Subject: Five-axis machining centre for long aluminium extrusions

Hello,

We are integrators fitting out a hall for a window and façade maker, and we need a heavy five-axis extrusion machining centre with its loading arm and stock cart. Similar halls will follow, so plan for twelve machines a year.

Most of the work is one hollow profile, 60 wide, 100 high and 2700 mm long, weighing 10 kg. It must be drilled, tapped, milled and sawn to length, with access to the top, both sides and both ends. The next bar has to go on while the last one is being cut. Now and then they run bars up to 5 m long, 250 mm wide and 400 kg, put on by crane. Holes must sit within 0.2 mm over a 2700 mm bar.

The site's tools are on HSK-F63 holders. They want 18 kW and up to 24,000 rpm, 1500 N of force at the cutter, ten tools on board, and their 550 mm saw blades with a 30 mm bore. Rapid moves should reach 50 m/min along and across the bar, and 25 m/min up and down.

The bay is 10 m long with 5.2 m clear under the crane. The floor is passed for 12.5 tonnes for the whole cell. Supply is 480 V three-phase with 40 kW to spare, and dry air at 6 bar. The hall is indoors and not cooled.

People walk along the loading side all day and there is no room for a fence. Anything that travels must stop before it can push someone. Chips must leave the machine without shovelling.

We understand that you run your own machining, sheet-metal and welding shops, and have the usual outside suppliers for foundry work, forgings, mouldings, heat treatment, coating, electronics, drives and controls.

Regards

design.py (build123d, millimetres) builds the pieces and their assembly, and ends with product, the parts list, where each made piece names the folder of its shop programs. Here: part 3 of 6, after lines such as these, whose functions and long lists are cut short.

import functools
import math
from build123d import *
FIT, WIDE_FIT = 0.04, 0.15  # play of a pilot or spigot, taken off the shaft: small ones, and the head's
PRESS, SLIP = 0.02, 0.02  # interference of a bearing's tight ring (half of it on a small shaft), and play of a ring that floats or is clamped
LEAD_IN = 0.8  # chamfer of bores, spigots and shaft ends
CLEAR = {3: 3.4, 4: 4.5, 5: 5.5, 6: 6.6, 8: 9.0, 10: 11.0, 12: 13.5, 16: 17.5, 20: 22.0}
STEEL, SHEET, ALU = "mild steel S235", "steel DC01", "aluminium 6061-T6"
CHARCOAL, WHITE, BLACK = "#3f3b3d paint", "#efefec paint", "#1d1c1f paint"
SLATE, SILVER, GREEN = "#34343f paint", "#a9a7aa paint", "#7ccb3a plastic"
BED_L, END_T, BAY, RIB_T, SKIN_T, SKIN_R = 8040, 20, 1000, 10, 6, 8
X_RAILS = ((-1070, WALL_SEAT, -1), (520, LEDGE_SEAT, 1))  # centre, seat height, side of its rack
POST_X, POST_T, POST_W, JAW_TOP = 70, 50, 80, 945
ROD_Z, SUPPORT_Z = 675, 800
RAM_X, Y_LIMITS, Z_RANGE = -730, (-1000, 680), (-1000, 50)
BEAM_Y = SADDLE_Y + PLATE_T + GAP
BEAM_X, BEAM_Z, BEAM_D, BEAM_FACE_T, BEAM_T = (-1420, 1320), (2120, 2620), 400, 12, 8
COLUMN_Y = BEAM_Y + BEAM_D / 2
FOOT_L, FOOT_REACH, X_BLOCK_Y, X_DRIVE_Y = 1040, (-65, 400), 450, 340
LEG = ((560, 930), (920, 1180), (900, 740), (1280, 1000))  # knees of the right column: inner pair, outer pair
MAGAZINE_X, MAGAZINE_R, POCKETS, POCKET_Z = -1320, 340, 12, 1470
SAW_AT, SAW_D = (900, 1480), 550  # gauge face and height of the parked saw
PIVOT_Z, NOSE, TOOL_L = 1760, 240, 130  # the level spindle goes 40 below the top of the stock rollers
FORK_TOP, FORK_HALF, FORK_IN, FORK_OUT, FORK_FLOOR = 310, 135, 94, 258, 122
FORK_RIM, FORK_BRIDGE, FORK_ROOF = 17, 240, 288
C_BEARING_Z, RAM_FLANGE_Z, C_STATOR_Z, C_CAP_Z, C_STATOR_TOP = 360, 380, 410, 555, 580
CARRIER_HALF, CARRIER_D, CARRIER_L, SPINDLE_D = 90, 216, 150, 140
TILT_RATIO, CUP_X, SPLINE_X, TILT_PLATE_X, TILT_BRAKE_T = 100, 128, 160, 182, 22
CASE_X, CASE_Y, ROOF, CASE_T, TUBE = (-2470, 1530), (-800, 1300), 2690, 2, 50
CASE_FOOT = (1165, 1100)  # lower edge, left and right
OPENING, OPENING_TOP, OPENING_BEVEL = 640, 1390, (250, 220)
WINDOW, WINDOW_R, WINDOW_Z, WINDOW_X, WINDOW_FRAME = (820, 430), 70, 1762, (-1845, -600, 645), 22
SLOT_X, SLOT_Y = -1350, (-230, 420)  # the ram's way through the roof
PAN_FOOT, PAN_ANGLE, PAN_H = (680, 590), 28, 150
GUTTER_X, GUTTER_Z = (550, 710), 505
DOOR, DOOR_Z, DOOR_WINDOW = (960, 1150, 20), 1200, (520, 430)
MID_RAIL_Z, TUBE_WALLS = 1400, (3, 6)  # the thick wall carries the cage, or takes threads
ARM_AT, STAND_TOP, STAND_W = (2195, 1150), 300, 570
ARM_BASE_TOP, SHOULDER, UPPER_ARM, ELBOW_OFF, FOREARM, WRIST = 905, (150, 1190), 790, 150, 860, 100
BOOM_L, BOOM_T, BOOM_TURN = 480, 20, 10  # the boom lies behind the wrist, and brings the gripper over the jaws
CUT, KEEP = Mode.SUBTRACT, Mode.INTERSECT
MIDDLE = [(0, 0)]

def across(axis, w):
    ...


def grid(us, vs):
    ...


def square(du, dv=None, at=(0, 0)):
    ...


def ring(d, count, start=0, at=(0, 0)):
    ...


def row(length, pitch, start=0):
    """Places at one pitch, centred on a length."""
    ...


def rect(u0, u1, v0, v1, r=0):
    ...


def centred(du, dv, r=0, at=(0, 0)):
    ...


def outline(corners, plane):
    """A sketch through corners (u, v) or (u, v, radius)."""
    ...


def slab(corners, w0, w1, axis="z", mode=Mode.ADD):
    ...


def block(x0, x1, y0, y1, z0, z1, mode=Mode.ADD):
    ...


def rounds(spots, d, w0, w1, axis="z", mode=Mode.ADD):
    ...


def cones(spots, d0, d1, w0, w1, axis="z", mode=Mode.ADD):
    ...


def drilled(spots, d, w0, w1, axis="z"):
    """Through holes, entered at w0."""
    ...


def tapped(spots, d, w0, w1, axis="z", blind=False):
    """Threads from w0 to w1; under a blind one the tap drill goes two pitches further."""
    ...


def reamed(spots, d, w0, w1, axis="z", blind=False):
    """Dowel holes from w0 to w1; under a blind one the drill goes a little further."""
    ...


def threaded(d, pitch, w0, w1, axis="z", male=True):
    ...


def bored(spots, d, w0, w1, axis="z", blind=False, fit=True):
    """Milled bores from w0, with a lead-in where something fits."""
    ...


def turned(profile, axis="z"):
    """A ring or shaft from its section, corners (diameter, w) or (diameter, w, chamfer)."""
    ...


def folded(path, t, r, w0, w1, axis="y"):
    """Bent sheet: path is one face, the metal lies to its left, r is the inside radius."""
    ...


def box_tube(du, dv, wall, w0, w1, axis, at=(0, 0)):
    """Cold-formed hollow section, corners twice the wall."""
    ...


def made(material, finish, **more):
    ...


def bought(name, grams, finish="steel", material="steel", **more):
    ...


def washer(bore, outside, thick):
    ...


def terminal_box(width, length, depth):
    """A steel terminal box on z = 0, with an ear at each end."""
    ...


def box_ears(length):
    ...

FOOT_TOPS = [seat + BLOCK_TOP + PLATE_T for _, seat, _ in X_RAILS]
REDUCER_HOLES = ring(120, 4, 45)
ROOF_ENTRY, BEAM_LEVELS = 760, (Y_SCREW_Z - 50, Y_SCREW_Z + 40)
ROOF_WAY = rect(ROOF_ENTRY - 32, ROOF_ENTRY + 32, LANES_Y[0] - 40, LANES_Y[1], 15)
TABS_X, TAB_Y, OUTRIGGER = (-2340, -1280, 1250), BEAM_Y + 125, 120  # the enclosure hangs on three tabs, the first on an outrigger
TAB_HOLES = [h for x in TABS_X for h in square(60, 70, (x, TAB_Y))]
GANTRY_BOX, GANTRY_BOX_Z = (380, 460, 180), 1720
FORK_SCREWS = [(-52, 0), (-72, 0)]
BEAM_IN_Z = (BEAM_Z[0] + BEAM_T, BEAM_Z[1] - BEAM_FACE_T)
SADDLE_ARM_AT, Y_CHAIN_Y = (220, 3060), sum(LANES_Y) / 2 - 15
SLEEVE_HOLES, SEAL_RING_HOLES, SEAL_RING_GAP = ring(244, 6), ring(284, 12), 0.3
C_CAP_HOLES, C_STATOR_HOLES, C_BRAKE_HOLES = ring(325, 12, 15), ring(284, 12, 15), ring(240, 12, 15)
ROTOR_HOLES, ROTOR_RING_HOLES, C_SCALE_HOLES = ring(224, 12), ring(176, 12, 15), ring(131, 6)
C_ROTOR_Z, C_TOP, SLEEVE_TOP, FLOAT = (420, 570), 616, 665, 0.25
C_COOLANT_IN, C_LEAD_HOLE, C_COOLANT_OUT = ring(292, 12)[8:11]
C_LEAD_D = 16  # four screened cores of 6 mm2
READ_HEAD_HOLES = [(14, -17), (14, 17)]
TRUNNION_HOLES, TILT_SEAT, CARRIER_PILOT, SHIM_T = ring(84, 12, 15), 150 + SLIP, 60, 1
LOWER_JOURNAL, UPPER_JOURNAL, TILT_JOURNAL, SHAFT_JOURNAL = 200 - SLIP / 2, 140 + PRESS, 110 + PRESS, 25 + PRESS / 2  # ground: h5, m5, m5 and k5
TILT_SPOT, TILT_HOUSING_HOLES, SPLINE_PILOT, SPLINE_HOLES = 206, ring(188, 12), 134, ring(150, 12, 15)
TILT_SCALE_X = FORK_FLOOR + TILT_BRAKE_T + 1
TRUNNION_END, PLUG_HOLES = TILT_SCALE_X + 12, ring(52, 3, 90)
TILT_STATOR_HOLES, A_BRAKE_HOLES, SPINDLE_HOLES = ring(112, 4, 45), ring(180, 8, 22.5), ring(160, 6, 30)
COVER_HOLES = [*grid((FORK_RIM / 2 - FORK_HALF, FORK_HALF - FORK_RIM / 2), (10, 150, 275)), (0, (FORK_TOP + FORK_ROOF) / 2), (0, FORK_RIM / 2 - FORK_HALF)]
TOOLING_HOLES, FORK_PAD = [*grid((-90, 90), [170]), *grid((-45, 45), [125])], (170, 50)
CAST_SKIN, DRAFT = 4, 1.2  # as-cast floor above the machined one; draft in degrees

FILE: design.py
@made("steel C45", "blackened steel")
def make_swivel_sleeve():
    top, pilot, lower, upper = C_ROTOR_Z[1], 150 - WIDE_FIT, LOWER_JOURNAL, UPPER_JOURNAL
    with BuildPart() as p:
        turned([(120, FORK_TOP - 8, 2), (pilot, FORK_TOP - 8, LEAD_IN), (pilot, FORK_TOP), (270, FORK_TOP, 1), (270, FORK_TOP + 18, 1), (220, FORK_TOP + 18),
                (220, C_BEARING_Z, LEAD_IN), (lower, C_BEARING_Z), (lower, C_BEARING_Z + 25), (200 - FIT, C_BEARING_Z + 26), (200 - FIT, top, LEAD_IN), (upper, top),
                (upper, SLEEVE_TOP, LEAD_IN), (120, SLEEVE_TOP, 1)])
        drilled(SLEEVE_HOLES, CLEAR[10], FORK_TOP, FORK_TOP + 18)
        tapped(ROTOR_RING_HOLES, 8, top, top - 16, blind=True)
        tapped(C_SCALE_HOLES, 4, SLEEVE_TOP, SLEEVE_TOP - 9, blind=True)
    return p.part


@made(ALU, "black anodised aluminium")
def make_seal_ring():
    """Its land clamps the swivel bearing's outer ring; the rim stands clear of the housing."""
    rim = C_BEARING_Z - SEAL_RING_GAP
    with BuildPart() as p:
        turned([(224, 341, 0.5), (304, 341, 1), (304, rim, 1), (262, rim), (260, C_BEARING_Z), (250, C_BEARING_Z, LEAD_IN), (250, 344), (224, 344)])
        tapped(SEAL_RING_HOLES, 6, rim, 341)
    return p.part


@made(STEEL, "blackened steel")
def make_rotor_spacer():
    """It is faced to length at fitting, so that the rotor ring bears on rotor and sleeve alike."""
    with BuildPart() as p:
        turned([(200.2, C_BEARING_Z + 25, LEAD_IN), (218, C_BEARING_Z + 25, 0.5), (218, C_ROTOR_Z[0], 0.5), (200.2, C_ROTOR_Z[0], LEAD_IN)])
    return p.part


@made(STEEL, "blackened steel")
def make_rotor_ring():
    """Ties the rotor to the sleeve, and clamps the lower bearing through it."""
    with BuildPart() as p:
        rounds(MIDDLE, 244, 0, 12)
        rounds(MIDDLE, 144, 0, 12, mode=CUT)
        drilled(ROTOR_HOLES + ROTOR_RING_HOLES, CLEAR[8], 12, 0)
    return p.part


@made(ALU, "aluminium")
def make_swivel_cap():
    """The stator centres it on the housing; the top bearing's outer ring floats in it."""
    z, seat, floor = C_STATOR_TOP, 175 + SLIP, C_TOP - 18 - 2 * FLOAT
    with BuildPart() as p:
        turned([(165, z + 12), (256, z + 12), (256, z, 0.5), (310, z), (310, C_CAP_Z, LEAD_IN), (338, C_CAP_Z, 0.5), (338, C_TOP, 1), (seat, C_TOP, LEAD_IN), (seat, floor), (165, floor)])
        drilled(C_CAP_HOLES, CLEAR[6], C_TOP, C_CAP_Z)
        drilled(C_STATOR_HOLES, CLEAR[6], C_TOP, z)
        drilled([C_COOLANT_IN, C_COOLANT_OUT], 14, C_TOP, z)
        drilled([C_LEAD_HOLE], C_LEAD_D + 1, C_TOP, z)
        tapped(C_BRAKE_HOLES, 6, C_TOP, C_TOP - 15, blind=True)
    return p.part


C_MOTOR, A_MOTOR = "frameless ring torque motor 310 x 170, 600 Nm, 400 V 31 A, water cooled", "frameless servo motor 132 x 46, 9 Nm 3000 rpm, 400 V 7 A, water cooled"


@bought(C_MOTOR, 23000, "copper")
def make_swivel_stator():
    with BuildPart() as p:
        turned([(250, C_STATOR_Z), (310 - FIT, C_STATOR_Z, 1), (310 - FIT, C_STATOR_TOP, 1), (250, C_STATOR_TOP)])
        tapped(C_STATOR_HOLES, 6, C_STATOR_TOP, C_STATOR_TOP - 17)
    return p.part


@bought(C_MOTOR, 10000)
def make_swivel_rotor():
    with BuildPart() as p:
        turned([(200, C_ROTOR_Z[0], 1), (248, C_ROTOR_Z[0]), (248, C_ROTOR_Z[1]), (200, C_ROTOR_Z[1], 1)])
        tapped(ROTOR_HOLES, 8, C_ROTOR_Z[1], C_ROTOR_Z[1] - 16)
    return p.part


def lip_seal(shaft, bore, width):
    """The lip is drawn 0.5 into its shaft, and the rubber rim 0.15 into its bore."""
    outside = bore + 0.3
    with BuildPart() as p:
        turned([(shaft - 1, 0.6 * width), (shaft + 4, 0), (outside, 0, 0.5), (outside, width), (outside - 5, width), (outside - 5, 2), (shaft + 6, 2), (shaft + 4, 0.8 * width)])
    return p.part


@bought("radial lip seal 220 x 250 x 15", 230, "black rubber", "rubber NBR")
def make_swivel_seal():
    return lip_seal(220, 250, 15)


@bought("radial lip seal 110 x 130 x 8", 50, "black rubber", "rubber NBR")
def make_tilt_seal():
    return lip_seal(110, 130, 8)


def ring_brake(bore, outside, thick, holes, head_at):
    with BuildPart() as p:
        turned([(bore + 0.2, 0, 0.5), (outside, 0, 1), (outside, thick, 1), (bore + 0.2, thick, 0.5)])
        drilled(holes, CLEAR[6], thick, 0)
        tapped([(head_at + u, v) for u, v in READ_HEAD_HOLES], 4, thick, thick - 10)
    return p.part


C_SCALE_D, A_SCALE_D = 180, 122


@bought("spring-set ring brake 140, air released, 900 Nm", 5200, "blackened steel")
def make_swivel_brake():
    return ring_brake(140, 268, 22, C_BRAKE_HOLES, C_SCALE_D / 2)


@bought("spring-set twin ring brake 122, air released, 900 Nm", 3500, "blackened steel")
def make_tilt_brake():
    return ring_brake(122, 204, TILT_BRAKE_T, A_BRAKE_HOLES, A_SCALE_D / 2)


@bought("absolute encoder scale drum 140 x 180", 900)
def make_swivel_scale():
    """z = 0 lies on the sleeve's end."""
    with BuildPart() as p:
        turned([(140.1, -25, 0.5), (C_SCALE_D, -25), (C_SCALE_D, -11), (148, -11), (148, 5, 0.5), (120, 5, 1), (120, 0), (140.1, 0)])
        drilled(C_SCALE_HOLES, CLEAR[4], 5, 0)
    return p.part


@bought("absolute encoder scale drum 60 x 122", 600)
def make_tilt_scale():
    with BuildPart() as p:
        turned([(60, 0, 0.5), (A_SCALE_D, 0), (A_SCALE_D, 12), (60, 12, 0.5)])
        drilled(TRUNNION_HOLES, CLEAR[8], 12, 0)
    return p.part


@bought("absolute encoder read head 5 V", 60, "black plastic", "aluminium")
def make_read_head():
    """x = 0 is the scale's rim."""
    with BuildPart() as p:
        slab(rect(0.8, 24, -24, 24, 3), 0, 17)
        drilled(READ_HEAD_HOLES, CLEAR[4], 17, 0)
    return p.part


def fork_side(half, top, corner):
    return [(-half, top, corner), (-half, -half, half), (half, -half, half), (half, top, corner)]


def fork_gap():
    """The room between the arms; it opens from the parting in the middle."""
    sections = []
    for y in (-FORK_HALF - 5, 0, FORK_HALF + 5):
        more = abs(y) * math.tan(math.radians(DRAFT))
        sections.append(outline(rect(-FORK_IN - more, FORK_IN + more, -2 * FORK_HALF, FORK_BRIDGE + more, 12), across("y", y)))
    loft(sections, ruled=True, mode=CUT)


def fork_pads():
    """Flats under the arms, by which the vises hold the casting."""
    for x in (-FORK_PAD[0], FORK_PAD[0]):
        sections = []
        for y in (-FORK_PAD[1], 0, FORK_PAD[1]):
            less = abs(y) * math.tan(math.radians(DRAFT))
            sections.append(outline(rect(x - 50 + less, x + 50 - less, less - FORK_HALF - 8, 14 - FORK_HALF), across("y", y)))
        loft(sections, ruled=True)


def fork_room(reach):
    """What the core leaves: a pocket in each arm and the cable tunnel through the bridge."""
    half, floor = FORK_HALF - FORK_RIM, FORK_FLOOR + CAST_SKIN
    with BuildPart() as p:
        for side in (-1, 1):
            slab(fork_side(half, FORK_ROOF, 6), side * floor, side * reach, "x")
        slab(rect(-half, half, FORK_BRIDGE + 16, FORK_ROOF, 6), -floor, floor, "x")
    return p.part


@made("aluminium A356", "#d9d9d6 paint")
def make_fork():
    floor = FORK_FLOOR + CAST_SKIN
    with BuildPart() as p:
        slab(fork_side(FORK_HALF, FORK_TOP, 0), -FORK_OUT, FORK_OUT, "x")
        fork_pads()
        fork_gap()
        add(fork_room(FORK_OUT), mode=CUT)
        for side in (-1, 1):
            drilled(TOOLING_HOLES, CLEAR[6], side * floor, side * FORK_IN, "x")
            bored(MIDDLE, TILT_SPOT, side * floor, side * FORK_FLOOR, "x", blind=True, fit=False)  # the lead-in is on the housing
            bored(MIDDLE, TILT_SEAT, side * FORK_FLOOR, side * (FORK_FLOOR - 20), "x", blind=True)
            bored(MIDDLE, 130, side * (FORK_FLOOR - 20), side * FORK_IN, "x")
            tapped(COVER_HOLES, 5, side * FORK_OUT, side * (FORK_OUT - 12), "x", blind=True)
        tapped(TILT_HOUSING_HOLES, 8, FORK_FLOOR, FORK_FLOOR - 15, "x", blind=True)
        tapped(A_BRAKE_HOLES, 6, -FORK_FLOOR, 16 - FORK_FLOOR, "x", blind=True)
        bored(MIDDLE, 150, FORK_TOP, FORK_TOP - 9, blind=True)
        bored(MIDDLE, 120, FORK_TOP - 9, FORK_ROOF, fit=False)
        tapped(SLEEVE_HOLES, 10, FORK_TOP, FORK_ROOF)
    return p.part


@bought("rubber blanking plug for a 6.6 hole", 0.5, "black rubber", "rubber NBR")
def make_blanking_plug():
    with BuildPart() as p:
        turned([(0, -8), (6.9, -8, LEAD_IN), (6.9, 0), (10, 0), (10, 1.5, 0.5), (0, 1.5)])
    return p.part


@made("aluminium 5052-H32", SLATE)
def make_fork_cover():
    with BuildPart() as p:
        slab(fork_side(FORK_HALF, FORK_TOP, 6), 0, 3, "x")
        drilled(COVER_HOLES, CLEAR[5], 3, 0, "x")
    return p.part


@made(ALU, "aluminium")
def make_spindle_carrier():
    h = CARRIER_L / 2
    with BuildPart() as p:
        turned([(SPINDLE_D, -h, LEAD_IN), (CARRIER_D, -h, 2), (CARRIER_D, h, 2), (SPINDLE_D, h, LEAD_IN)])
        block(-CARRIER_HALF, CARRIER_HALF, -CARRIER_D, CARRIER_D, -h, h, KEEP)
        for side in (-1, 1):
            bored(MIDDLE, CARRIER_PILOT, side * CARRIER_HALF, side * (CARRIER_HALF - 5), "x", blind=True)
            tapped(TRUNNION_HOLES, 8, side * CARRIER_HALF, side * (CARRIER_HALF - 15), "x", blind=True)
        bored(MIDDLE, 44, 5 - CARRIER_HALF, -60, "x", fit=False)  # the spindle's lines come in here
        tapped(SPINDLE_HOLES, 8, -h, 18 - h, blind=True)
    return p.part


def trunnion_root(bore, flange):
    """Section from the pilot in the carrier, over the seat of seal and bearing, to the end of the flange."""
    pilot, shoulder = CARRIER_PILOT - FIT, FORK_FLOOR + SHIM_T
    return [(bore, CARRIER_HALF - 4, *[1.5] * (bore > 0)), (pilot, CARRIER_HALF - 4, LEAD_IN), (pilot, CARRIER_HALF), (TILT_JOURNAL, CARRIER_HALF, 1.5), (TILT_JOURNAL, shoulder),
            (122, shoulder, 0.5), (122, flange, LEAD_IN), (pilot, flange)]


@made("alloy steel 42CrMo4", "blackened steel")
def make_trunnion():
    """The hollow one: the brake grips its flange, and the spindle's plug passes through it."""
    with BuildPart() as p:
        turned([*trunnion_root(44, TILT_SCALE_X), (CARRIER_PILOT - FIT, TRUNNION_END, LEAD_IN), (44, TRUNNION_END, LEAD_IN)], "x")
        drilled(TRUNNION_HOLES, CLEAR[8], TILT_SCALE_X, CARRIER_HALF, "x")
        tapped(PLUG_HOLES, 4, TRUNNION_END, TRUNNION_END - 12, "x", blind=True)
    return p.part


@made("alloy steel 42CrMo4", "blackened steel")
def make_drive_trunnion():
    """The solid one: it carries the flexspline, and closes the gear's grease room."""
    with BuildPart() as p:
        turned([*trunnion_root(0, CUP_X), (CARRIER_PILOT - FIT, CUP_X + 7, LEAD_IN), (0, CUP_X + 7)], "x")
        drilled(TRUNNION_HOLES, CLEAR[8], CUP_X, CARRIER_HALF, "x")
    return p.part


@bought("shim ring 110 x 120 x 1, chosen for the bearings' preload", 14)
def make_tilt_shim():
    return washer(110.2, 120, SHIM_T)


# The A drive's pieces are drawn along z, which lies on the fork's x.
TILT_GEAR = "strain wave reducer set, size 50, 100:1, big-bore cup, 600 Nm rated, 1200 Nm peak, packed with grease"
CUP_D, CUP_BOSS, WAVE_Z = 127, 9, (TILT_PLATE_X - 19, TILT_PLATE_X)
TILT_BEARINGS_Z, TILT_STATOR_Z = (TILT_PLATE_X + 4, TILT_PLATE_X + 22), (TILT_PLATE_X + 12, TILT_PLATE_X + 58)
HUB_Z, KEYWAY = (TILT_PLATE_X + 36, TILT_PLATE_X + 54), (8, 15.6)
KEY_L, TILT_ROTOR_Z = HUB_Z[1] - HUB_Z[0], HUB_Z[0] - 20


@made(ALU, "aluminium")
def make_tilt_housing():
    """Stands in the fork's spot face round the flexspline, shuts the bearing's outer ring in, and holds the circular spline."""
    z, pilot = FORK_FLOOR, TILT_SPOT - WIDE_FIT
    with BuildPart() as p:
        turned([(SPLINE_PILOT, z, 0.5), (pilot, z, LEAD_IN), (pilot, z + 12, 1), (172, z + 12), (172, SPLINE_X, 1), (SPLINE_PILOT, SPLINE_X, LEAD_IN)])
        drilled(TILT_HOUSING_HOLES, CLEAR[8], z, z + 12)
        tapped(SPLINE_HOLES, 8, SPLINE_X, SPLINE_X - 18, blind=True)
    return p.part


@bought(TILT_GEAR, 700)
def make_flexspline():
    z, end = CUP_X, TILT_PLATE_X
    with BuildPart() as p:
        turned([(CARRIER_PILOT, z, 0.5), (100, z), (100, z + 1), (CUP_D, z + 1, 1), (CUP_D, end), (CUP_D - 2, end), (CUP_D - 2, z + 3), (100, z + 3), (100, z + CUP_BOSS), (CARRIER_PILOT, z + CUP_BOSS, 0.5)])
        drilled(TRUNNION_HOLES, CLEAR[8], z + CUP_BOSS, z)
    return p.part


@bought(TILT_GEAR, 1600)
def make_circular_spline():
    z0, z1, bore, pilot = SPLINE_X, TILT_PLATE_X, CUP_D + 0.2, SPLINE_PILOT - FIT
    with BuildPart() as p:
        turned([(bore, z0 - 3, 0.5), (pilot, z0 - 3, 0.5), (pilot, z0), (170, z0, 0.5), (170, z1, 0.5), (pilot, z1), (pilot, z1 + 3, 0.5), (bore, z1 + 3, 0.5)])
        drilled(SPLINE_HOLES, CLEAR[8], z1, z0)
    return p.part


@bought(TILT_GEAR, 900)
def make_wave_generator():
    with BuildPart() as p:
        turned([(25, WAVE_Z[0], 0.5), (CUP_D - 2.2, WAVE_Z[0], 1), (CUP_D - 2.2, WAVE_Z[1], 1), (25, WAVE_Z[1], 0.5)])
        block(0, KEYWAY[1], -KEYWAY[0] / 2, KEYWAY[0] / 2, *WAVE_Z, CUT)
    return p.part


def key_outline(root, end):
    half = KEYWAY[0] / 2
    return [(-half, root, half), (half, root, half), (half, end), (-half, end)]


KEYSEATS = ((HUB_Z[0], HUB_Z[1] + 1), (WAVE_Z[0] + KEY_L, WAVE_Z[0] - 1))  # from the round end to beyond the shaft


@made("alloy steel 42CrMo4", "steel")
def make_tilt_shaft():
    start, end, collar, seat = WAVE_Z[0] + 0.5, HUB_Z[1] - 0.5, TILT_BEARINGS_Z[0], 25 - FIT
    with BuildPart() as p:
        turned([(0, start), (seat, start, LEAD_IN), (seat, WAVE_Z[1]), (30, WAVE_Z[1]), (30, collar), (SHAFT_JOURNAL, collar), (SHAFT_JOURNAL, HUB_Z[0] - 2), (seat, HUB_Z[0] - 1), (seat, end, LEAD_IN), (0, end)])
        for keyseat in KEYSEATS:
            slab(key_outline(*keyseat), 8.5, 13, "x", CUT)
        tapped(MIDDLE, 8, start, start + 19, blind=True)
        tapped(MIDDLE, 8, end, end - 19, blind=True)
    return p.part


@bought("parallel key DIN 6885 8 x 7 x 18", 7)
def make_key():
    with BuildPart() as p:
        slab(key_outline(*HUB_Z), 8.5, 15.5, "x")
    return p.part


@made(ALU, "aluminium")
def make_tilt_motor_plate():
    """Closes the gear; it centres the stator, and holds two sealed 6005."""
    z, face, seat, (first, second) = TILT_PLATE_X, TILT_STATOR_Z[0], 47 + SLIP, TILT_BEARINGS_Z
    with BuildPart() as p:
        turned([(SPLINE_PILOT, z, LEAD_IN), (170, z, 1), (170, face, 1), (92 - FIT, face), (92 - FIT, face + 2, 0.5), (58, face + 2), (58, second + 12, 1), (seat, second + 12, LEAD_IN),
                (seat, second), (41, second), (41, first + 12), (seat, first + 12), (seat, first, LEAD_IN), (SPLINE_PILOT, first)])
        drilled(SPLINE_HOLES, CLEAR[8], z, face)
        drilled(TILT_STATOR_HOLES, CLEAR[5], first, face)
    return p.part


@made("alloy steel 42CrMo4", "blackened steel")
def make_rotor_hub():
    z0, z1 = HUB_Z
    with BuildPart() as p:
        turned([(62, TILT_ROTOR_Z, 0.5), (72 - FIT, TILT_ROTOR_Z, LEAD_IN), (72 - FIT, z1, LEAD_IN), (25, z1, 0.5), (25, z0, LEAD_IN), (62, z0)])
        block(0, KEYWAY[1], -KEYWAY[0] / 2, KEYWAY[0] / 2, z0, z1, CUT)
    return p.part


@bought("ground spacer ring 25 x 31 x 6, chosen for the bearings' preload", 12)
def make_bearing_spacer():
    return washer(25.1, 31, 6)


@bought("support washer 25 x 31 x 2", 4)
def make_support_washer():
    return washer(25.1, 31, 2)


@bought("shaft end washer 8.4 x 36 x 4", 30, "blackened steel")
def make_end_washer():
    return washer(8.4, 36, 4)


@bought(A_MOTOR, 2100, "copper")
def make_tilt_stator():
    z0, z1 = TILT_STATOR_Z
    with BuildPart() as p:
        turned([(92, z0, 0.5), (132, z0, 1), (132, z1, 1), (92, z1)])
        tapped(TILT_STATOR_HOLES, 5, z0, z0 + 11)
    return p.part


@bought(A_MOTOR, 650)
def make_tilt_rotor():
    with BuildPart() as p:
        turned([(72, TILT_ROTOR_Z, 0.5), (90, TILT_ROTOR_Z), (90, HUB_Z[1]), (72, HUB_Z[1], 0.5)])
    return p.part


SPINDLE = "motor spindle 18 kW 24000 rpm 400 V 40 A, HSK-F63, liquid cooled, ceramic bearings, spring drawbar with air release"
SPINDLE_SOCKET = 14 - SPINDLE_D / 2
HSK_TAPER = [(38, 0), (35.5, 25)]  # HSK-F63


@bought(SPINDLE, 27000, "#b9bcc0 paint")
def make_spindle_case():
    h = CARRIER_L / 2
    with BuildPart() as p:
        turned([(70.2, 25 - NOSE), (104, 25 - NOSE, 3), (104, 45 - NOSE), (130, 45 - NOSE, 4), (130, -h - 20), (176, -h - 20, 1), (176, -h), (SPINDLE_D - FIT, -h), (SPINDLE_D - FIT, 150, 2),
                (110, 150), (110, 200, 6), (0, 200), (0, 120.1), (84.2, 120.1), (84.2, -150.1), (70.2, -150.1)])
        drilled(SPINDLE_HOLES, CLEAR[8], -h - 20, -h)
        rounds(MIDDLE, 42, -SPINDLE_D / 2, SPINDLE_SOCKET, "x", CUT)  # socket of power, air and coolant
    return p.part


@bought("keyed multi-coupling plug on a lance: 400 V 63 A, signals, air, mist and two non-spill coolant couplings", 600, "aluminium", "aluminium")
def make_spindle_plug():
    """It is made up on the bench, pushed through the trunnion into the spindle's socket, and held by its flange; z lies on the fork's -x."""
    tip, lance, end = -SPINDLE_SOCKET, SPINDLE_D / 2, TRUNNION_END
    with BuildPart() as p:
        turned([(0, tip), (41.9, tip, 1), (41.9, lance), (43.8, lance, 0.5), (43.8, end), (68, end), (68, end + 6, 0.5), (41, end + 6, 1), (41, lance + 4), (0, lance + 4)])
        drilled(PLUG_HOLES, CLEAR[4], end + 6, end)
    return p.part


@bought(SPINDLE, 8000)
def make_spindle_shaft():
    with BuildPart() as p:
        turned([*[(d, z - NOSE) for d, z in HSK_TAPER[::-1]], (70, -NOSE, 2), (70, -150), (84, -150), (84, 120), (0, 120), (0, 27 - NOSE), (35.5, 27 - NOSE)])
    return p.part


def hsk_shank():
    return [(0, 25), *HSK_TAPER[::-1], (63, 0), (63, -16), (55, -16), (55, -20), (63, -20), (63, -26)]


@bought("HSK-F63 ER32 collet chuck with 12 mm carbide cutter", 1100)
def make_tool_holder():
    with BuildPart() as p:
        turned([*hsk_shank(), (40, -26), (40, -52), (50, -52), (50, -76, 3), (12, -76), (12, -TOOL_L), (0, -TOOL_L)])
    return p.part


# ======== magazine and saw ========

DISC_HOLES, DISC_Z, MAGAZINE_ARM_Z = ring(50, 6), (-6, 6), POCKET_Z + 40
POCKET_TURNS = [360 * k / POCKETS for k in range(POCKETS)]


@made(ALU, "aluminium")
def make_magazine_disc():
    with BuildPart() as p:
        rounds(MIDDLE, 2 * (MAGAZINE_R - 38), *DISC_Z)
        rounds(ring(320, 6), 120, *DISC_Z, mode=CUT)
        rounds(MIDDLE, 32, *DISC_Z, mode=CUT)
        drilled(DISC_HOLES, CLEAR[6], *DISC_Z)
        tapped([h for u, _ in FORK_SCREWS for h in ring(2 * (MAGAZINE_R + u), POCKETS)], 6, *DISC_Z)
    return p.part


def tool_fork():
    """The tool's axis is z; the fork opens toward +x."""
    with BuildPart() as p:
        slab([(-85, -16), (-36, -36), (20, -36, 4), (20, 36, 4), (-36, 36), (-85, 16)], -19.9, -16.1)
        slab([(-85, -16), (-40, -30), (-40, 30), (-85, 16)], -16.1, -6)
        rounds(MIDDLE, 55, -20, -16, mode=CUT)
        slab([(0, -27.1), (8, -27.1), (21, -31), (21, 31), (8, 27.1), (0, 27.1)], -20, -16, mode=CUT)
        drilled(FORK_SCREWS, CLEAR[6], -6, -19.9)
    return p.part


@bought("HSK-F63 tool fork, spring clip", 70, "black plastic", "acetal (POM)")
def make_tool_fork():
    return tool_fork()


@bought("HSK-F63 steel tool fork with sprung fingers, for tools to 15 kg", 380, "blackened steel")
def make_saw_fork():
    return tool_fork()


MAGAZINE_SERVO = "servo gearmotor 0.4 kW 400 V, 50:1, flange output, with brake and absolute encoder"


@bought(MAGAZINE_SERVO, 7500, BLACK, "aluminium")
def make_magazine_motor():
    with BuildPart() as p:
        turned([(64.2, -20), (90, -20, 1), (90, 0), (96, 0), (96, 240), (80, 240), (80, 280, 6), (0, 280), (0, 60.1), (74.2, 60.1), (74.2, 19.9), (64.2, 19.9)])
        slab(centred(101, 101, 6), 0, 9)
        rounds(MIDDLE, 64.2, 0, 9, mode=CUT)
        drilled(REDUCER_HOLES, CLEAR[8], 9, 0)
    return p.part


@bought(MAGAZINE_SERVO, 1500)
def make_magazine_output():
    face = POCKET_Z + DISC_Z[1] - MAGAZINE_ARM_Z - 20
    with BuildPart() as p:
        turned([(0, face - 6), (31.5, face - 6, LEAD_IN), (31.5, face), (64, face), (64, 20), (74, 20), (74, 60), (0, 60)])
        tapped(DISC_HOLES, 6, face, face + 13)
    return p.part


SAW = "carbide saw blade 550 x 4 x 30 on HSK-F63 arbor"


@bought(SAW, 3200)
def make_saw_arbor():
    with BuildPart() as p:
        turned([*hsk_shank(), (50, -26), (50, -80), (120, -88), (120, -98), (30, -98), (30, -102), (120, -102), (120, -110), (50, -118), (0, -118)])
    return p.part


@bought(SAW, 6800)
def make_saw_blade():
    tips, gullets = ring(SAW_D, 48), ring(SAW_D - 30, 48, 0.5)
    with BuildPart() as p:
        slab([corner for pair in zip(tips, gullets) for corner in pair], -102, -98)
        rounds(MIDDLE, 30, -102, -98, mode=CUT)
    return p.part


# ======== enclosure ========

CAGE_X = (CASE_X[0] + CASE_T, CASE_X[1] - CASE_T)
CAGE_Y = (CASE_Y[0] + CASE_T, CASE_Y[1] - CASE_T)
CAGE_MID_Y, CAGE_TOP = sum(CASE_Y) / 2, ROOF - TUBE
ROOF_TUBES_Y = (SLOT_Y[0] - TUBE / 2, SLOT_Y[1] + TUBE / 2, 855)
WALL_NOTCH, APRON_Z, HANGER_Z = (-1195, -982, 1218), (850, 750), 660
CURTAIN_SCREWS = grid((-540, -180, 180, 540), [MID_RAIL_Z + TUBE / 2])
PAN_SCREWS = grid([OPENING + TUBE / 2], (685, 725))
LIP_SCREWS = grid((-850, -650, 650, 850), [CASE_FOOT[1] + TUBE / 2])  # along y, from the cage's middle
PAN_T, BUMPER_AT, BUMPER_Z = 3, 1335, (475, 1040)
BUMPERS_X, BUMPER, BUMPER_SCREWS = (-2150, BUMPER_AT), (50, 200), grid([0], (520, 850))  # one at each corner
TIE_Z, SWITCH_X, LEFT_SCANNER_Z = 732, 1040, 1062
TIE_SCREWS, SCANNER_SCREWS = grid((855, 895), [TIE_Z]), grid([0], (-8, 8))
DOORS_Y = (CAGE_Y[0] + 60 + DOOR[0] / 2, CAGE_Y[1] - 60 - DOOR[0] / 2)
HINGE_SPAN, HANDLE_L, FRAME_T = 800, 180, 6
DOOR_MID_Z, KEY_AT = DOOR_Z + DOOR[1] / 2, (425, 200)  # the lock's key, from the door's middle
KEY_HOLES = grid([KEY_AT[0]], (KEY_AT[1] - 20, KEY_AT[1] + 20))
LOCK_HOLES, LOCK_SEAT = grid([CAGE_MID_Y - DOORS_Y[0]], (KEY_AT[1] - 30, KEY_AT[1] + 30)), -CASE_T - TUBE
STOP_BUTTONS = grid((-600, 1100), [1172])
Y_TRAY_X = (-1950, ROOF_ENTRY - 40)
STAY_T, STAY_TIP, STAY_ARM, STAY_ROOT = (8, 3), 220, 80, (140, 880)  # a stay ties each sill to its column, so the enclosure can't swing on its tabs
STAY_SCREWS_Y = [COLUMN_Y + v for v in (-90, -30, 30, 90)]
SILLS_X = (CAGE_X[0] + TUBE / 2, CAGE_X[1] - TUBE / 2)


def window_screws(size):
    w, h = (s + WINDOW_FRAME - 8 for s in size)
    return [*grid((-0.3 * w, 0.3 * w), (-h / 2, h / 2)), (-w / 2, 0), (w / 2, 0)]


def window_opening(size, at, w0, w1, axis):
    slab(centred(size[0] - 8, size[1] - 8, WINDOW_R - 4, at), w0, w1, axis, CUT)
    drilled([(at[0] + u, at[1] + v) for u, v in window_screws(size)], CLEAR[5], w0, w1, axis)


def window_frame(size):
    with BuildPart() as p:
        slab(centred(size[0] + 2 * WINDOW_FRAME - 8, size[1] + 2 * WINDOW_FRAME - 8, WINDOW_R + WINDOW_FRAME - 4), 0, FRAME_T, "y")
        slab(centred(size[0] - 8, size[1] - 8, WINDOW_R - 4), 0, FRAME_T, "y", CUT)
        tapped(window_screws(size), 5, 0, FRAME_T, "y")
    return p.part


def window_pane(size):
    with BuildPart() as p:
        slab(centred(size[0] + 50, size[1] + 50, WINDOW_R + 20), 0, 8)
        drilled(window_screws(size), 6, 8, 0)
    return p.part


@made(STEEL, BLACK)
def make_window_frame():
    return window_frame(WINDOW)


@made(STEEL, BLACK)
def make_door_window_frame():
    return window_frame(DOOR_WINDOW)


@made("PC", "clear")
def make_window():
    return window_pane(WINDOW)


@made("PC", "clear")
def make_door_window():
    return window_pane(DOOR_WINDOW)


@made(SHEET, WHITE)
def make_end_skin():
    (x0, x1), (n0, n1, notch), (across_bevel, down) = CAGE_X, WALL_NOTCH, OPENING_BEVEL
    with BuildPart() as p:
        slab([(x0, CASE_FOOT[0]), (n0, CASE_FOOT[0]), (n0, notch), (n1, notch), (n1, APRON_Z[0], 10), (-OPENING, APRON_Z[0], 10), (-OPENING, OPENING_TOP - down),
              (across_bevel - OPENING, OPENING_TOP), (OPENING - across_bevel, OPENING_TOP), (OPENING, OPENING_TOP - down), (OPENING, APRON_Z[1]),
              (1300, CASE_FOOT[1] - 10), (x1, CASE_FOOT[1]), (x1, ROOF), (x0, ROOF)], 0, CASE_T, "y")
        for x in WINDOW_X:
            window_opening(WINDOW, (x, WINDOW_Z), 0, CASE_T, "y")
    return p.part


def side_skin(foot):
    block(0, CASE_T, *CASE_Y, foot, ROOF)
    for y in DOORS_Y:
        slab(centred(DOOR[0] - 50, DOOR[1] - 50, 20, (y, DOOR_MID_Z)), 0, CASE_T, "x", CUT)
        for k in range(4):
            slab(centred(300, 14, 7, (y, 2440 + 28 * k)), 0, CASE_T, "x", CUT)  # vents


@made(SHEET, WHITE)
def make_left_skin():  # its doors lead to the magazine and the junction box
    with BuildPart() as p:
        side_skin(CASE_FOOT[0])
    return p.part


@made(SHEET, WHITE)
def make_right_skin():
    with BuildPart() as p:
        side_skin(CASE_FOOT[1])
        drilled(STOP_BUTTONS, 22.5, 0, CASE_T, "x")
    return p.part


@made(SHEET, WHITE)
def make_front_roof():
    with BuildPart() as p:
        slab([(CAGE_X[0], CAGE_Y[0]), (CAGE_X[1], CAGE_Y[0]), (CAGE_X[1], SLOT_Y[0]), (SLOT_X, SLOT_Y[0], 10), (SLOT_X, SLOT_Y[1]), (CAGE_X[0], SLOT_Y[1])], 0, CASE_T)
    return p.part


@made(SHEET, WHITE)
def make_rear_roof():
    with BuildPart() as p:
        block(*CAGE_X, SLOT_Y[1], CAGE_Y[1], 0, CASE_T)
        slab(ROOF_WAY, 0, CASE_T, mode=CUT)
        drilled(TAB_HOLES, 20, 0, CASE_T)  # for the key
    return p.part


@bought("rubber cable sleeve 64 x 170 with flange", 200, "black rubber", "rubber NBR")
def make_roof_grommet():  # lines the way through roof and beam
    (x0, y0, r), _, (x1, y1, _), _ = ROOF_WAY
    rim = lambda more: rect(x0 - more, x1 + more, y0 - more, y1 + more, r + more)
    with BuildPart() as p:
        slab(rim(0.3), BEAM_IN_Z[1] - 3, ROOF + CASE_T)
        slab(rim(6), ROOF + CASE_T, ROOF + CASE_T + 3)
        slab(rim(-3), BEAM_IN_Z[1] - 3, ROOF + CASE_T + 3, mode=CUT)
    return p.part


@made(STEEL, BLACK)
def make_roof_trough():
    y0, y1 = Y_CHAIN_Y - 100, Y_CHAIN_Y + 100
    with BuildPart() as p:
        folded([(y0, 60), (y0, 0), (y1, 0), (y1, 60)], 3, 3, *Y_TRAY_X, "x")
    return p.part


THIN, THICK = TUBE_WALLS


def cage_tube(w0, w1, axis, wall=THICK):
    box_tube(TUBE, TUBE, wall, w0, w1, axis)


def plain_tube(w0, w1, axis, wall=THIN):
    with BuildPart() as p:
        cage_tube(w0, w1, axis, wall)
    return p.part


@made(STEEL, WHITE)
def make_eaves_tube():
    return plain_tube(*CAGE_X, "x")


@made(STEEL, WHITE)
def make_roof_tube():
    return plain_tube(CAGE_X[0] + TUBE, CAGE_X[1] - TUBE, "x", THICK)


@made(STEEL, WHITE)
def make_mid_rail():
    with BuildPart() as p:
        cage_tube(CAGE_X[0] + TUBE, CAGE_X[1] - TUBE, "x")
        tapped([(x, 0) for x, _ in CURTAIN_SCREWS], 5, TUBE / 2, TUBE / 2 - THICK, "y")
    return p.part

@made(STEEL, WHITE)
def make_side_tube():
    return plain_tube(CAGE_Y[0] + TUBE, CAGE_Y[1] - TUBE, "y")


@made(STEEL, WHITE)
def make_sill_tube():
    with BuildPart() as p:
        cage_tube(CAGE_Y[0] + TUBE, CAGE_Y[1] - TUBE, "y")
        tapped([(CAGE_MID_Y + y, 0) for y, _ in LIP_SCREWS], 6, -TUBE / 2, THICK - TUBE / 2, "x")
        tapped(grid([0], STAY_SCREWS_Y), 6, -TUBE / 2, THICK - TUBE / 2)
    return p.part


@made(STEEL, WHITE)
def make_left_post():
    return plain_tube(CASE_FOOT[0], CAGE_TOP, "z")


@made(STEEL, WHITE)
def make_right_post():
    return plain_tube(CASE_FOOT[1], CAGE_TOP, "z")


def door_post(foot):
    with BuildPart() as p:
        cage_tube(foot + TUBE, CAGE_TOP, "z")
        tapped([(0, DOOR_MID_Z + side * z) for side in (-1, 1) for _, z in LOCK_HOLES], 6, -TUBE / 2, THICK - TUBE / 2, "x")
    return p.part


@made(STEEL, WHITE)
def make_left_door_post():
    return door_post(CASE_FOOT[0])


@made(STEEL, WHITE)
def make_right_door_post():
    return door_post(CASE_FOOT[1])


@made(STEEL, WHITE)
def make_apron_hanger():
    return plain_tube(APRON_Z[0], MID_RAIL_Z, "z")


@made(STEEL, CHARCOAL)
def make_pan_hanger():
    with BuildPart() as p:
        cage_tube(HANGER_Z, MID_RAIL_Z, "z")
        tapped([(0, z) for _, z in PAN_SCREWS], 6, TUBE / 2, TUBE / 2 - THICK, "y")
    return p.part


@made(STEEL, SILVER)
def make_bumper_hanger():  # stands behind a safety edge
    with BuildPart() as p:
        cage_tube(BUMPER_Z[0], MID_RAIL_Z, "z")
        drilled(BUMPER_SCREWS + [(u, LEFT_SCANNER_Z + v) for u, v in SCANNER_SCREWS], CLEAR[6], TUBE / 2, -TUBE / 2, "y")
    return p.part


@made(STEEL, SILVER)
def make_guard_post():
    with BuildPart() as p:
        cage_tube(420, CASE_FOOT[1], "z", THIN)
        drilled([(0, z) for z in row(600, 150, 460)], 14, -TUBE / 2, THIN - TUBE / 2, "y")
    return p.part


@made(STEEL, WHITE)
def make_cage_tab():
    with BuildPart() as p:
        slab(rect(-60, 60, SLOT_Y[1], ROOF_TUBES_Y[2] + TUBE / 2, 5), BEAM_Z[1], CAGE_TOP)
        drilled([(x - TABS_X[0], y) for x, y in TAB_HOLES[:4]], CLEAR[10], CAGE_TOP, BEAM_Z[1])
    return p.part


@made(STEEL, CHARCOAL)
def make_left_stay():  # a V from the foot's edge to the sill; the trunks rise between its arms
    t, edge, knee, sill = STAY_T[0], X_RAILS[0][0] - FOOT_REACH[1], SILLS_X[0] + TUBE, CASE_FOOT[0]
    slope = math.atan2(FOOT_TOPS[0] - t - sill, edge - knee)
    plane = Plane((knee, 0, sill), x_dir=(math.cos(slope), 0, math.sin(slope)), z_dir=(-math.sin(slope), 0, math.cos(slope)))
    reach = (edge - knee - t * math.sin(slope)) / math.cos(slope)
    root, (y0, y1), near, far = plane.from_local_coords((reach, 0)), STAY_ROOT, COLUMN_Y - STAY_TIP / 2, COLUMN_Y + STAY_TIP / 2
    with BuildPart() as p:
        folded([(root.X, root.Z), (knee, sill), (SILLS_X[0] - 20, sill)], t, 1.5 * t, y0, y1)
        extrude(outline([(-2 * TUBE, near), (TUBE, near, 40), (reach + 1, y0), (reach + 1, y0 + STAY_ARM), (2 * TUBE, COLUMN_Y, 15), (reach + 1, y1 - STAY_ARM), (reach + 1, y1),
                         (TUBE, far, 40), (-2 * TUBE, far)], plane), amount=2 * t, both=True, mode=KEEP)
        drilled(grid([SILLS_X[0]], STAY_SCREWS_Y), CLEAR[6], sill, sill - t)
    return p.part


@made(STEEL, CHARCOAL)
def make_right_stay():  # from the leg to the sill, between the chip pans
    root, tip, sill = LEG[3][0], SILLS_X[1] + 20, CASE_FOOT[1]
    wide, narrow = BEAM_D / 2 - 2 * RIB_T, STAY_TIP / 2
    with BuildPart() as p:
        slab([(root, COLUMN_Y - wide), (tip, COLUMN_Y - narrow, 6), (tip, COLUMN_Y + narrow, 6), (root, COLUMN_Y + wide)], sill - STAY_T[1], sill)
        drilled(grid([SILLS_X[1]], STAY_SCREWS_Y), CLEAR[6], sill, sill - STAY_T[1])
    return p.part


PAN_SLOPE = math.tan(math.radians(PAN_ANGLE))
PAN_PLANE = Plane((PAN_FOOT[0], 0, PAN_FOOT[1]), x_dir=(1, 0, PAN_SLOPE), z_dir=(-PAN_SLOPE, 0, 1))
FRONT_PAN_Y, REAR_PAN_Y, MOTOR_NOTCH = (CAGE_Y[0] + TUBE, BEAM_Y - 4), (CAGE_Y[1] - TUBE, BEAM_Y + BEAM_D + 4), 170


def chip_pan(wall, free, notched):
    """A slide for the chips that fly to the right side: a flange on the end wall at y = wall, a lip on the sill."""
    lip, inward = CAGE_X[1] - TUBE, math.copysign(1, free - wall)
    start = wall + inward * 2 * PAN_T
    length = (lip - PAN_FOOT[0]) / PAN_PLANE.x_dir.X - 12
    with BuildPart() as side:
        folded([(wall, PAN_H), (wall, 0), (start + inward * 20, 0)][::int(inward)], PAN_T, PAN_T, 0, length, "x")
    with BuildPart() as p:
        folded([PAN_FOOT, (lip, PAN_FOOT[1] + PAN_SLOPE * (lip - PAN_FOOT[0])), (lip, CASE_FOOT[1] + TUBE - 5)], PAN_T, PAN_T, start, free)
        add(PAN_PLANE * side.part)
        drilled(PAN_SCREWS + TIE_SCREWS, CLEAR[6], wall, wall + inward * PAN_T, "y")
        drilled([(CAGE_MID_Y + y, z) for y, z in LIP_SCREWS if y * inward < 0], CLEAR[6], lip, lip - PAN_T, "x")
        if notched:
            extrude(outline(rect(-20, MOTOR_NOTCH, free - 20, COLUMN_Y + X_DRIVE_Y + 140), PAN_PLANE), amount=2 * PAN_T, both=True, mode=CUT)  # room for the X motor
    return p.part


@made(STEEL, "#9b979a paint")
def make_front_pan():
    return chip_pan(*FRONT_PAN_Y, False)


@made(STEEL, "#9b979a paint")
def make_rear_pan():
    return chip_pan(*REAR_PAN_Y, True)


@made(SHEET, "#3a2a22 paint")
def make_chip_gutter():
    """Hangs under the front pan's foot, and keeps its chips off rail and rack; it holds 15 litres, and is emptied from above."""
    (x0, x1), y0, y1, bend = GUTTER_X, FRONT_PAN_Y[0] + PAN_T, FRONT_PAN_Y[1], 2 * CASE_T
    top, ends = PAN_FOOT[1] + PAN_SLOPE * (x1 - CASE_T - PAN_FOOT[0]), PAN_FOOT[1] - 5
    with BuildPart() as p:
        folded([(x0, top), (x0, GUTTER_Z), (x1, GUTTER_Z), (x1, top)], CASE_T, CASE_T, y0 + bend, y1 - bend)
        folded([(y0, ends), (y0, GUTTER_Z), (y1, GUTTER_Z), (y1, ends)], CASE_T, CASE_T, x0 + bend, x1 - bend, "x")
    return p.part


@made(STEEL, "#9b979a paint")
def make_pan_dam():  # stands across the rear pan, and holds its chips back from the X drive
    with BuildPart() as p:
        block(MOTOR_NOTCH + 20, MOTOR_NOTCH + 20 + PAN_T, REAR_PAN_Y[1], REAR_PAN_Y[0] - 2 * PAN_T, PAN_T, 100)
    return p.part


@made(STEEL, "#8a888b paint")
def make_bumper_tie():
    with BuildPart() as p:
        slab(rect(840, BUMPER_AT - TUBE / 2 + 1.6, TIE_Z - 16, TIE_Z + 16, 3), -SKIN_T, 0, "y")  # its end reaches the hanger's rounded corner
        tapped(TIE_SCREWS, 6, -SKIN_T, 0, "y")
        drilled([(SWITCH_X + u, TIE_Z + v) for u, v in SCANNER_SCREWS], CLEAR[6], -SKIN_T, 0, "y")
    return p.part


@bought("foam safety bumper 50 x 200, two channels, 24 V, 150 of overtravel", 1600, "black rubber", "aluminium")
def make_safety_edge():
    """Its nose leads skin and guard post by more than the gantry needs to stop."""
    h, depth = BUMPER[0] / 2, BUMPER[1]
    with BuildPart() as p:
        slab([(-h, 0), (-h, -depth, 20), (h, -depth, 20), (h, 0)], *BUMPER_Z)
        tapped(BUMPER_SCREWS, 6, 0, -14, "y")
    return p.part


@bought("compact safety laser scanner 24 V 4 W, with an input for the bumper", 700, "black plastic", "PC")
def make_gantry_scanner():
    """Watches the gantry's way for 3 m ahead; y = 0 is its back."""
    with BuildPart() as p:
        slab(rect(-40, 40, -80, 0, 10), -20, 25)
        cones([(0, -40)], 60, 76, 25, 60)
        tapped(SCANNER_SCREWS, 6, 0, -14, "y")
    return p.part


@made(SHEET, WHITE)
def make_door():
    """A shallow pan; x = 0 lies on the skin."""
    w, h, deep, r = DOOR[0] / 2, DOOR[1] / 2, DOOR[2], 2
    with BuildPart() as p:
        folded([(0, -w), (deep, -w), (deep, w), (0, w)], CASE_T, r, r + CASE_T - h, h - r - CASE_T, "z")
        folded([(0, -h), (deep, -h), (deep, h), (0, h)], CASE_T, r, r + CASE_T - w, w - r - CASE_T, "y")
        window_opening(DOOR_WINDOW, (0, 0), deep, deep - CASE_T, "x")
        drilled([(w - 60, side * HANDLE_L / 2) for side in (-1, 1)], CLEAR[6], deep, deep - CASE_T, "x")
        drilled(KEY_HOLES, CLEAR[5], deep, deep - CASE_T, "x")
    return p.part


LOCK = "solenoid guard lock with key, holds 2000 N, spring locked, two channels, 24 V 5 W"


@bought(LOCK, 450, "black plastic", "PA6-GF30")
def make_door_lock():
    y, z = KEY_AT
    with BuildPart() as p:
        slab(rect(y - 25, y + 105, z - 45, z + 45, 5), LOCK_SEAT - 30, LOCK_SEAT, "x")
        slab(centred(10, 21, 0, KEY_AT), LOCK_SEAT - 26, LOCK_SEAT, "x", CUT)
        drilled(LOCK_HOLES, CLEAR[6], LOCK_SEAT - 4, LOCK_SEAT, "x")
        rounds(LOCK_HOLES, 11, LOCK_SEAT - 30, LOCK_SEAT - 4, "x", CUT)
    return p.part


@bought(LOCK, 90)
def make_door_key():
    inside = DOOR[2] - CASE_T
    with BuildPart() as p:
        slab(centred(20, 60, 4, KEY_AT), inside - 6, inside, "x")
        slab(centred(3, 20, 0, KEY_AT), LOCK_SEAT - 25, inside - 6, "x")
        tapped(KEY_HOLES, 5, inside, inside - 6, "x")
    return p.part


HINGE = "weld-on three-knuckle hinge 100, opens 110 degrees"


@bought(HINGE, 160, WHITE)
def make_hinge_pin_half():
    """The hinge's axis is z; the skin lies at x = -30."""
    with BuildPart() as p:
        rounds(MIDDLE, 10, -50, 50)
        for side in (-1, 1):
            rounds(MIDDLE, 16, side * 25, side * 50)
            block(-30, 0, -8, 4, side * 27, side * 50)
    return p.part


@bought(HINGE, 120, WHITE)
def make_hinge_eye_half():
    with BuildPart() as p:
        rounds(MIDDLE, 16, -24.9, 24.9)
        block(DOOR[2] - 30, -2, 0, 45, -23, 23)
        rounds(MIDDLE, 10.1, -25, 25, mode=CUT)
    return p.part


@bought("bow handle 180", 110, "black plastic", "PA6-GF30")
def make_handle():
    h = HANDLE_L / 2
    with BuildPart() as p:
        slab([(0, -h - 11), (52, -h - 11, 25), (52, h + 11, 25), (0, h + 11), (0, h - 11), (34, h - 11, 10), (34, 11 - h, 10), (0, 11 - h)], -11, 11, "y")
        tapped([(0, -h), (0, h)], 6, 0, 14, "x")
    return p.part


@bought("emergency stop button 22 mm, two NC contacts 24 V", 60, "#c01818 plastic", "PA6")
def make_stop_button():
    with BuildPart() as p:
        turned([(0, -45), (20, -45), (20, -16), (22, -16), (22, 0), (30, 0), (30, 14), (40, 16), (40, 28, 6), (0, 28)])
        threaded(22, 1, 0, -16)
    return p.part


@bought("ring nut M22 x 1", 4, "black plastic", "PA6")
def make_ring_nut():
    with BuildPart() as p:
        turned([(22, 0), (30, 0), (30, 8, 1), (22, 8)])
        threaded(22, 1, 0, 8, male=False)
    return p.part


@bought("PVC strip curtain 1270 wide, 2 mm", 1900, "#8d8a9b plastic", "TPU")
def make_curtain():
    strips, top = 12, MID_RAIL_Z + TUBE
    width = 2 * (OPENING - 4) / strips
    with BuildPart() as p:
        block(4 - OPENING, OPENING - 4, 0, 2, MID_RAIL_Z - 15, top)
        for k in range(strips):
            x = 4 - OPENING + k * width
            foot = JAW_TOP + 20 if abs(x + width / 2) < 400 else APRON_Z[0] + 10 if x < 0 else SUPPORT_Z
            block(x + 3, x + width - 3, 0, 2, foot, top)
        drilled(CURTAIN_SCREWS, CLEAR[5], 0, 2, "y")
    return p.part


@made(STEEL, "zinc steel")
def make_curtain_bar():
    z = CURTAIN_SCREWS[0][1]
    with BuildPart() as p:
        slab(rect(10 - OPENING, OPENING - 10, z - 18, z + 18, 4), 0, 4, "y")
        drilled(CURTAIN_SCREWS, CLEAR[5], 0, 4, "y")
    return p.part


# ======== services on the gantry ========

BOARD, BOARD_AT, BOARD_Z = (160, 80, 1.6), (0, -110), 14
BOARD_TERMINALS = [(-60, -30), (45, -30), (-52.5, 30), (42.5, 30)]  # supply, valves, switches, I/O module
BOARD_HOLES, IO_AT = square(BOARD[0] - 10, BOARD[1] - 10), (0, 70)
JUNCTION = "junction box 380 x 460 x 180, IP54, with clear lid and plugs"


@bought(JUNCTION, 7500, "#cfd0cd paint")
def make_junction_box():
    width, length, depth = GANTRY_BOX
    studs = [(BOARD_AT[0] + u, BOARD_AT[1] + v) for u, v in BOARD_HOLES]
    rail = [(IO_AT[0] + v, IO_AT[1]) for _, v in box_ears(200)]
    with BuildPart() as p:
        slab(centred(width, length, 8), 0, depth)
        slab(centred(width - 4, length - 4, 6), 2, depth, mode=CUT)
        slab(centred(40, length + 50, 6), 0, 2)
        drilled(box_ears(length), CLEAR[6], 2, 0)
        rounds(studs, 6, 2, BOARD_Z)
        tapped(studs, 3, BOARD_Z, 4)
        rounds(rail, 14, 2, BOARD_Z)
        tapped(rail, 6, BOARD_Z, 3)
    return p.part


@bought(JUNCTION, 500, "clear", "PC")
def make_junction_lid():
    width, length, depth = GANTRY_BOX
    with BuildPart() as p:
        slab(centred(width + 4, length + 4, 10), depth - 12, depth + 2)
        slab(centred(width, length, 8), depth - 12, depth, mode=CUT)
    return p.part


@made("FR4", "green plastic")
def make_sensor_board():
    """Fuses the 24 V, and brings the head's switches and valves to the I/O module."""
    with BuildPart() as p:
        slab(centred(*BOARD[:2], 3), 0, BOARD[2])
        drilled(BOARD_HOLES, 3.2, BOARD[2], 0)
    return p.part


@bought("remote I/O module 24 V 8 W, 32 inputs, 16 outputs, with safety inputs", 700, "#e0c020 plastic", "PC-ABS V0")
def make_io_module():
    return terminal_box(100, 200, 70)


@bought("guide oiler 2 l with pump and level switch, 24 V 20 W", 3500, "#d8c070 plastic", "PA6")
def make_oiler():
    return terminal_box(160, 200, 130)


@bought("tool mist unit 1 l with valve, 24 V 5 W", 3000, "#4a6a9a paint")
def make_mist_unit():
    return terminal_box(160, 200, 110)


BELLOWS_Z, PLEAT = (2135, 2610), 30


def bellows(length, folds):
    """A folded curtain along x that keeps chips off the Y rails and screw."""
    crests = [(2 + (length - 4) * k / folds, -PLEAT * (k % 2)) for k in range(folds + 1)]
    skin = math.hypot(1, PLEAT * folds / length)  # 1 mm of cloth, measured along y
    with BuildPart() as p:
        slab([(0, 0), *crests, (length, 0), (length, 10), (length - 2, 10), *[(u, v + skin) for u, v in crests[::-1]], (2, 10), (0, 10)], *BELLOWS_Z)
    return p.part


BELLOWS_SPANS = ((BEAM_X[0], RAM_X - 250), (RAM_X + 250, BEAM_X[1]))


@bought("way bellows 475 high, opens to 1900", 1500, "black fabric", "fabric")
def make_left_bellows():
    return bellows(BELLOWS_SPANS[0][1] - BELLOWS_SPANS[0][0], 62)


@bought("way bellows 475 high, opens to 2300", 1700, "black fabric", "fabric")
def make_right_bellows():
    return bellows(BELLOWS_SPANS[1][1] - BELLOWS_SPANS[1][0], 48)


# ======== loading arm, its stand and the cart ========

ARM = "FANUC CR-35iA six-axis collaborative arm with its servo motors and brakes, 35 kg"
ARM_BOLTS, STAND_T, ARM_SIDE, ARM_CONDUIT = square(590), 20, 130, 390
SCANNER_AT, STAND_BOX_AT = (-305, -450), (400, -440)
ANCHORS, STAND_EARTH = [(-460, -490), (-460, 450), (520, 450), (520, -300)], (440, -300)
BUTTON_POST, BUTTON_DROP, GRIPPER_VALVE_AT = (-100, 430, 860), 65, (130, 400)  # behind the arm
FLANGE_HOLES, FLANGE_DOWEL, GRIPPER_HOLES = ring(63, 4, 45), ring(63, 1, 90), square(180, 50)  # ISO 9409-1-63
SWIVEL_HOLES, SWIVEL_DROP = ring(110, 4, 45), BOOM_T + 6


def soften(part, radius):
    """Rounds the edges of a cover's two cheeks."""
    cheeks = part.faces().sort_by(Axis.Y)
    fillet(cheeks[0].edges() + cheeks[-1].edges(), radius)


def cheek_body(corners, y0, y1, radius):
    with BuildPart() as p:
        slab(corners, y0, y1, "y")
        soften(p, radius)
    return p.part


def disc(x, z, d, y0, y1, radius):
    with BuildPart() as p:
        rounds([(x, z)], d, y0, y1, "y")
        soften(p, radius)
    return p.part


@bought(ARM, 560000, "#1b191b paint", "cast iron")
def make_arm_base():
    with BuildPart() as p:
        turned([(0, 385), (670, 385), (670, 505), (700, 515), (700, 535), (420, ARM_BASE_TOP - 30), (404, ARM_BASE_TOP), (0, ARM_BASE_TOP)])
        slab(centred(680, 680, 30), STAND_TOP, STAND_TOP + 90)
        slab([(120, 895), (295, 895, 45), (455, 545, 15), (380, 525, 15), (200, 560)], -150, 150, "y")  # cable cover
        slab([(-356, 380), (-356, 530), (-300, 610), (-280, 380)], -22, 22, "x")  # rib over the force sensor
        slab([(-280, 720), (-214, 895), (-190, 895), (-250, 720)], -22, 22, "x")  # seam of the cone's cover
        for x in (-90, 90):
            block(x - 13, x + 13, -340, -320, STAND_TOP + 50, STAND_TOP + 90, CUT)  # notches for the lifting gear
        rounds([(ARM_CONDUIT, 0)], 50, 120, 560)
        rounds(MIDDLE, 200.2, ARM_BASE_TOP, ARM_BASE_TOP - 60, mode=CUT)
        drilled(ARM_BOLTS, CLEAR[20], STAND_TOP + 90, STAND_TOP)
        rounds(ARM_BOLTS, 32, STAND_TOP + 90, STAND_TOP + 60, mode=CUT)
    return p.part


@bought(ARM, 130000, GREEN, "cast iron")
def make_arm_turret():
    x, z, foot = -SHOULDER[0], SHOULDER[1], ARM_BASE_TOP
    with BuildPart() as p:
        turned([(0, foot - 59), (200, foot - 59), (200, foot), (430, foot, 12), (440, foot + 100), (400, foot + 125), (0, foot + 125)])
        add(cheek_body([(-205, foot + 40, 30), (238, foot + 15, 30), (238, foot + 175, 40), (150, foot + 240, 30), (x + 60, z + 120, 60), (x - 165, z + 10, 90)], -150, ARM_SIDE - 2, 25))
        add(disc(x, z, 255, -250, 0, 22))
        add(cheek_body([(-70, foot + 112, 35), (160, foot + 112, 35), (135, z + 118, 35), (-70, z + 118, 35)], -215, 60, 32))  # cover of the waist motor
        rounds([(20, foot + 80)], 16, -230, -205, "y", CUT)  # well of a cover's screw
        rounds([(x, z)], 150.2, ARM_SIDE - 2, ARM_SIDE - 50, "y", CUT)
    return p.part


@bought(ARM, 62000, GREEN, "aluminium")
def make_upper_arm():
    """From the shoulder along z; rows: height, from x, to x, thickness."""
    rows = [(40, -130, 130, 150), (170, -105, 112, 150), (330, -88, 82, 140), (500, -92, 74, 135), (660, -108, 92, 135), (UPPER_ARM - 30, -112, 112, 135)]
    with BuildPart() as p:
        loft([outline(rect(x0, x1, ARM_SIDE + 6, ARM_SIDE + 6 + t, 42), across("z", z)) for z, x0, x1, t in rows])
        add(disc(0, 0, 300, ARM_SIDE, ARM_SIDE + 175, 30))
        add(disc(0, UPPER_ARM, 260, ARM_SIDE, ARM_SIDE + 160, 30))
        rounds([(0, 0), (0, UPPER_ARM)], 150, ARM_SIDE, ARM_SIDE - 49, "y")
        rounds([(-25, 250), (10, 420), (-10, 590)], 16, ARM_SIDE, ARM_SIDE + 18, "y", CUT)
    return p.part


ELBOW_FACE = -290


@bought(ARM, 52000, GREEN, "aluminium")
def make_arm_elbow():
    """About the elbow; the forearm leaves along -x."""
    with BuildPart() as p:
        add(cheek_body([(ELBOW_FACE, 40, 45), (-215, -25, 60), (-90, -125, 90), (120, -140, 110), (170, 70, 90), (115, 255, 55), (-30, 280, 200), (-245, 330, 45), (ELBOW_FACE, 255, 45)], -150, ARM_SIDE - 2, 40))
        add(disc(0, 0, 215, -215, 0, 25))
        rounds([(-215, 120), (-150, 165), (60, 205)], 16, -155, -138, "y", CUT)
        rounds(MIDDLE, 150.2, ARM_SIDE - 2, ARM_SIDE - 50, "y", CUT)
        rounds([(0, ELBOW_OFF)], 120.2, ELBOW_FACE, ELBOW_FACE + 60, "x", CUT)
    return p.part


@bought(ARM, 26000, GREEN, "aluminium")
def make_forearm():
    """From the wrist's centre along x; rows: place, width, height, corner."""
    root = FOREARM + ELBOW_FACE - 1
    rows = [(0, 190, 150, 35), (150, 196, 166, 45), (330, 196, 178, 70), (root, 200, 200, 90)]
    with BuildPart() as p:
        loft([outline(centred(w, h, r), across("x", x)) for x, w, h, r in rows])
        add(cheek_body([(-80, -86, 74), (400, -52, 30), (400, 52, 30), (-80, 86, 74)], -112, 112, 16))  # covers of the wrist's drive
        block(130, 300, -120, -108, -25, 25, CUT)
        rounds(MIDDLE, 120, root, root + 60, "x")
        block(-100, 105, -52, 52, -120, 120, CUT)
        rounds(MIDDLE, 60.2, -80, 80, "y", CUT)
    return p.part


@bought(ARM, 6000, GREEN, "aluminium")
def make_arm_wrist():
    with BuildPart() as p:
        add(disc(0, 0, 140, -51, 51, 12))
        rounds(MIDDLE, 60, -79, 79, "y")
        rounds(MIDDLE, 96, 0, 14 - WRIST)
        rounds(MIDDLE, 50.2, 14 - WRIST, -40, mode=CUT)
    return p.part


@bought(ARM, 900)
def make_arm_flange():
    with BuildPart() as p:
        turned([(0, -WRIST), (90, -WRIST, 1), (90, 13.9 - WRIST), (50, 13.9 - WRIST), (50, -41), (0, -41)])
        tapped(FLANGE_HOLES, 6, -WRIST, 12 - WRIST)
        reamed(FLANGE_DOWEL, 6, -WRIST, 10 - WRIST)
    return p.part
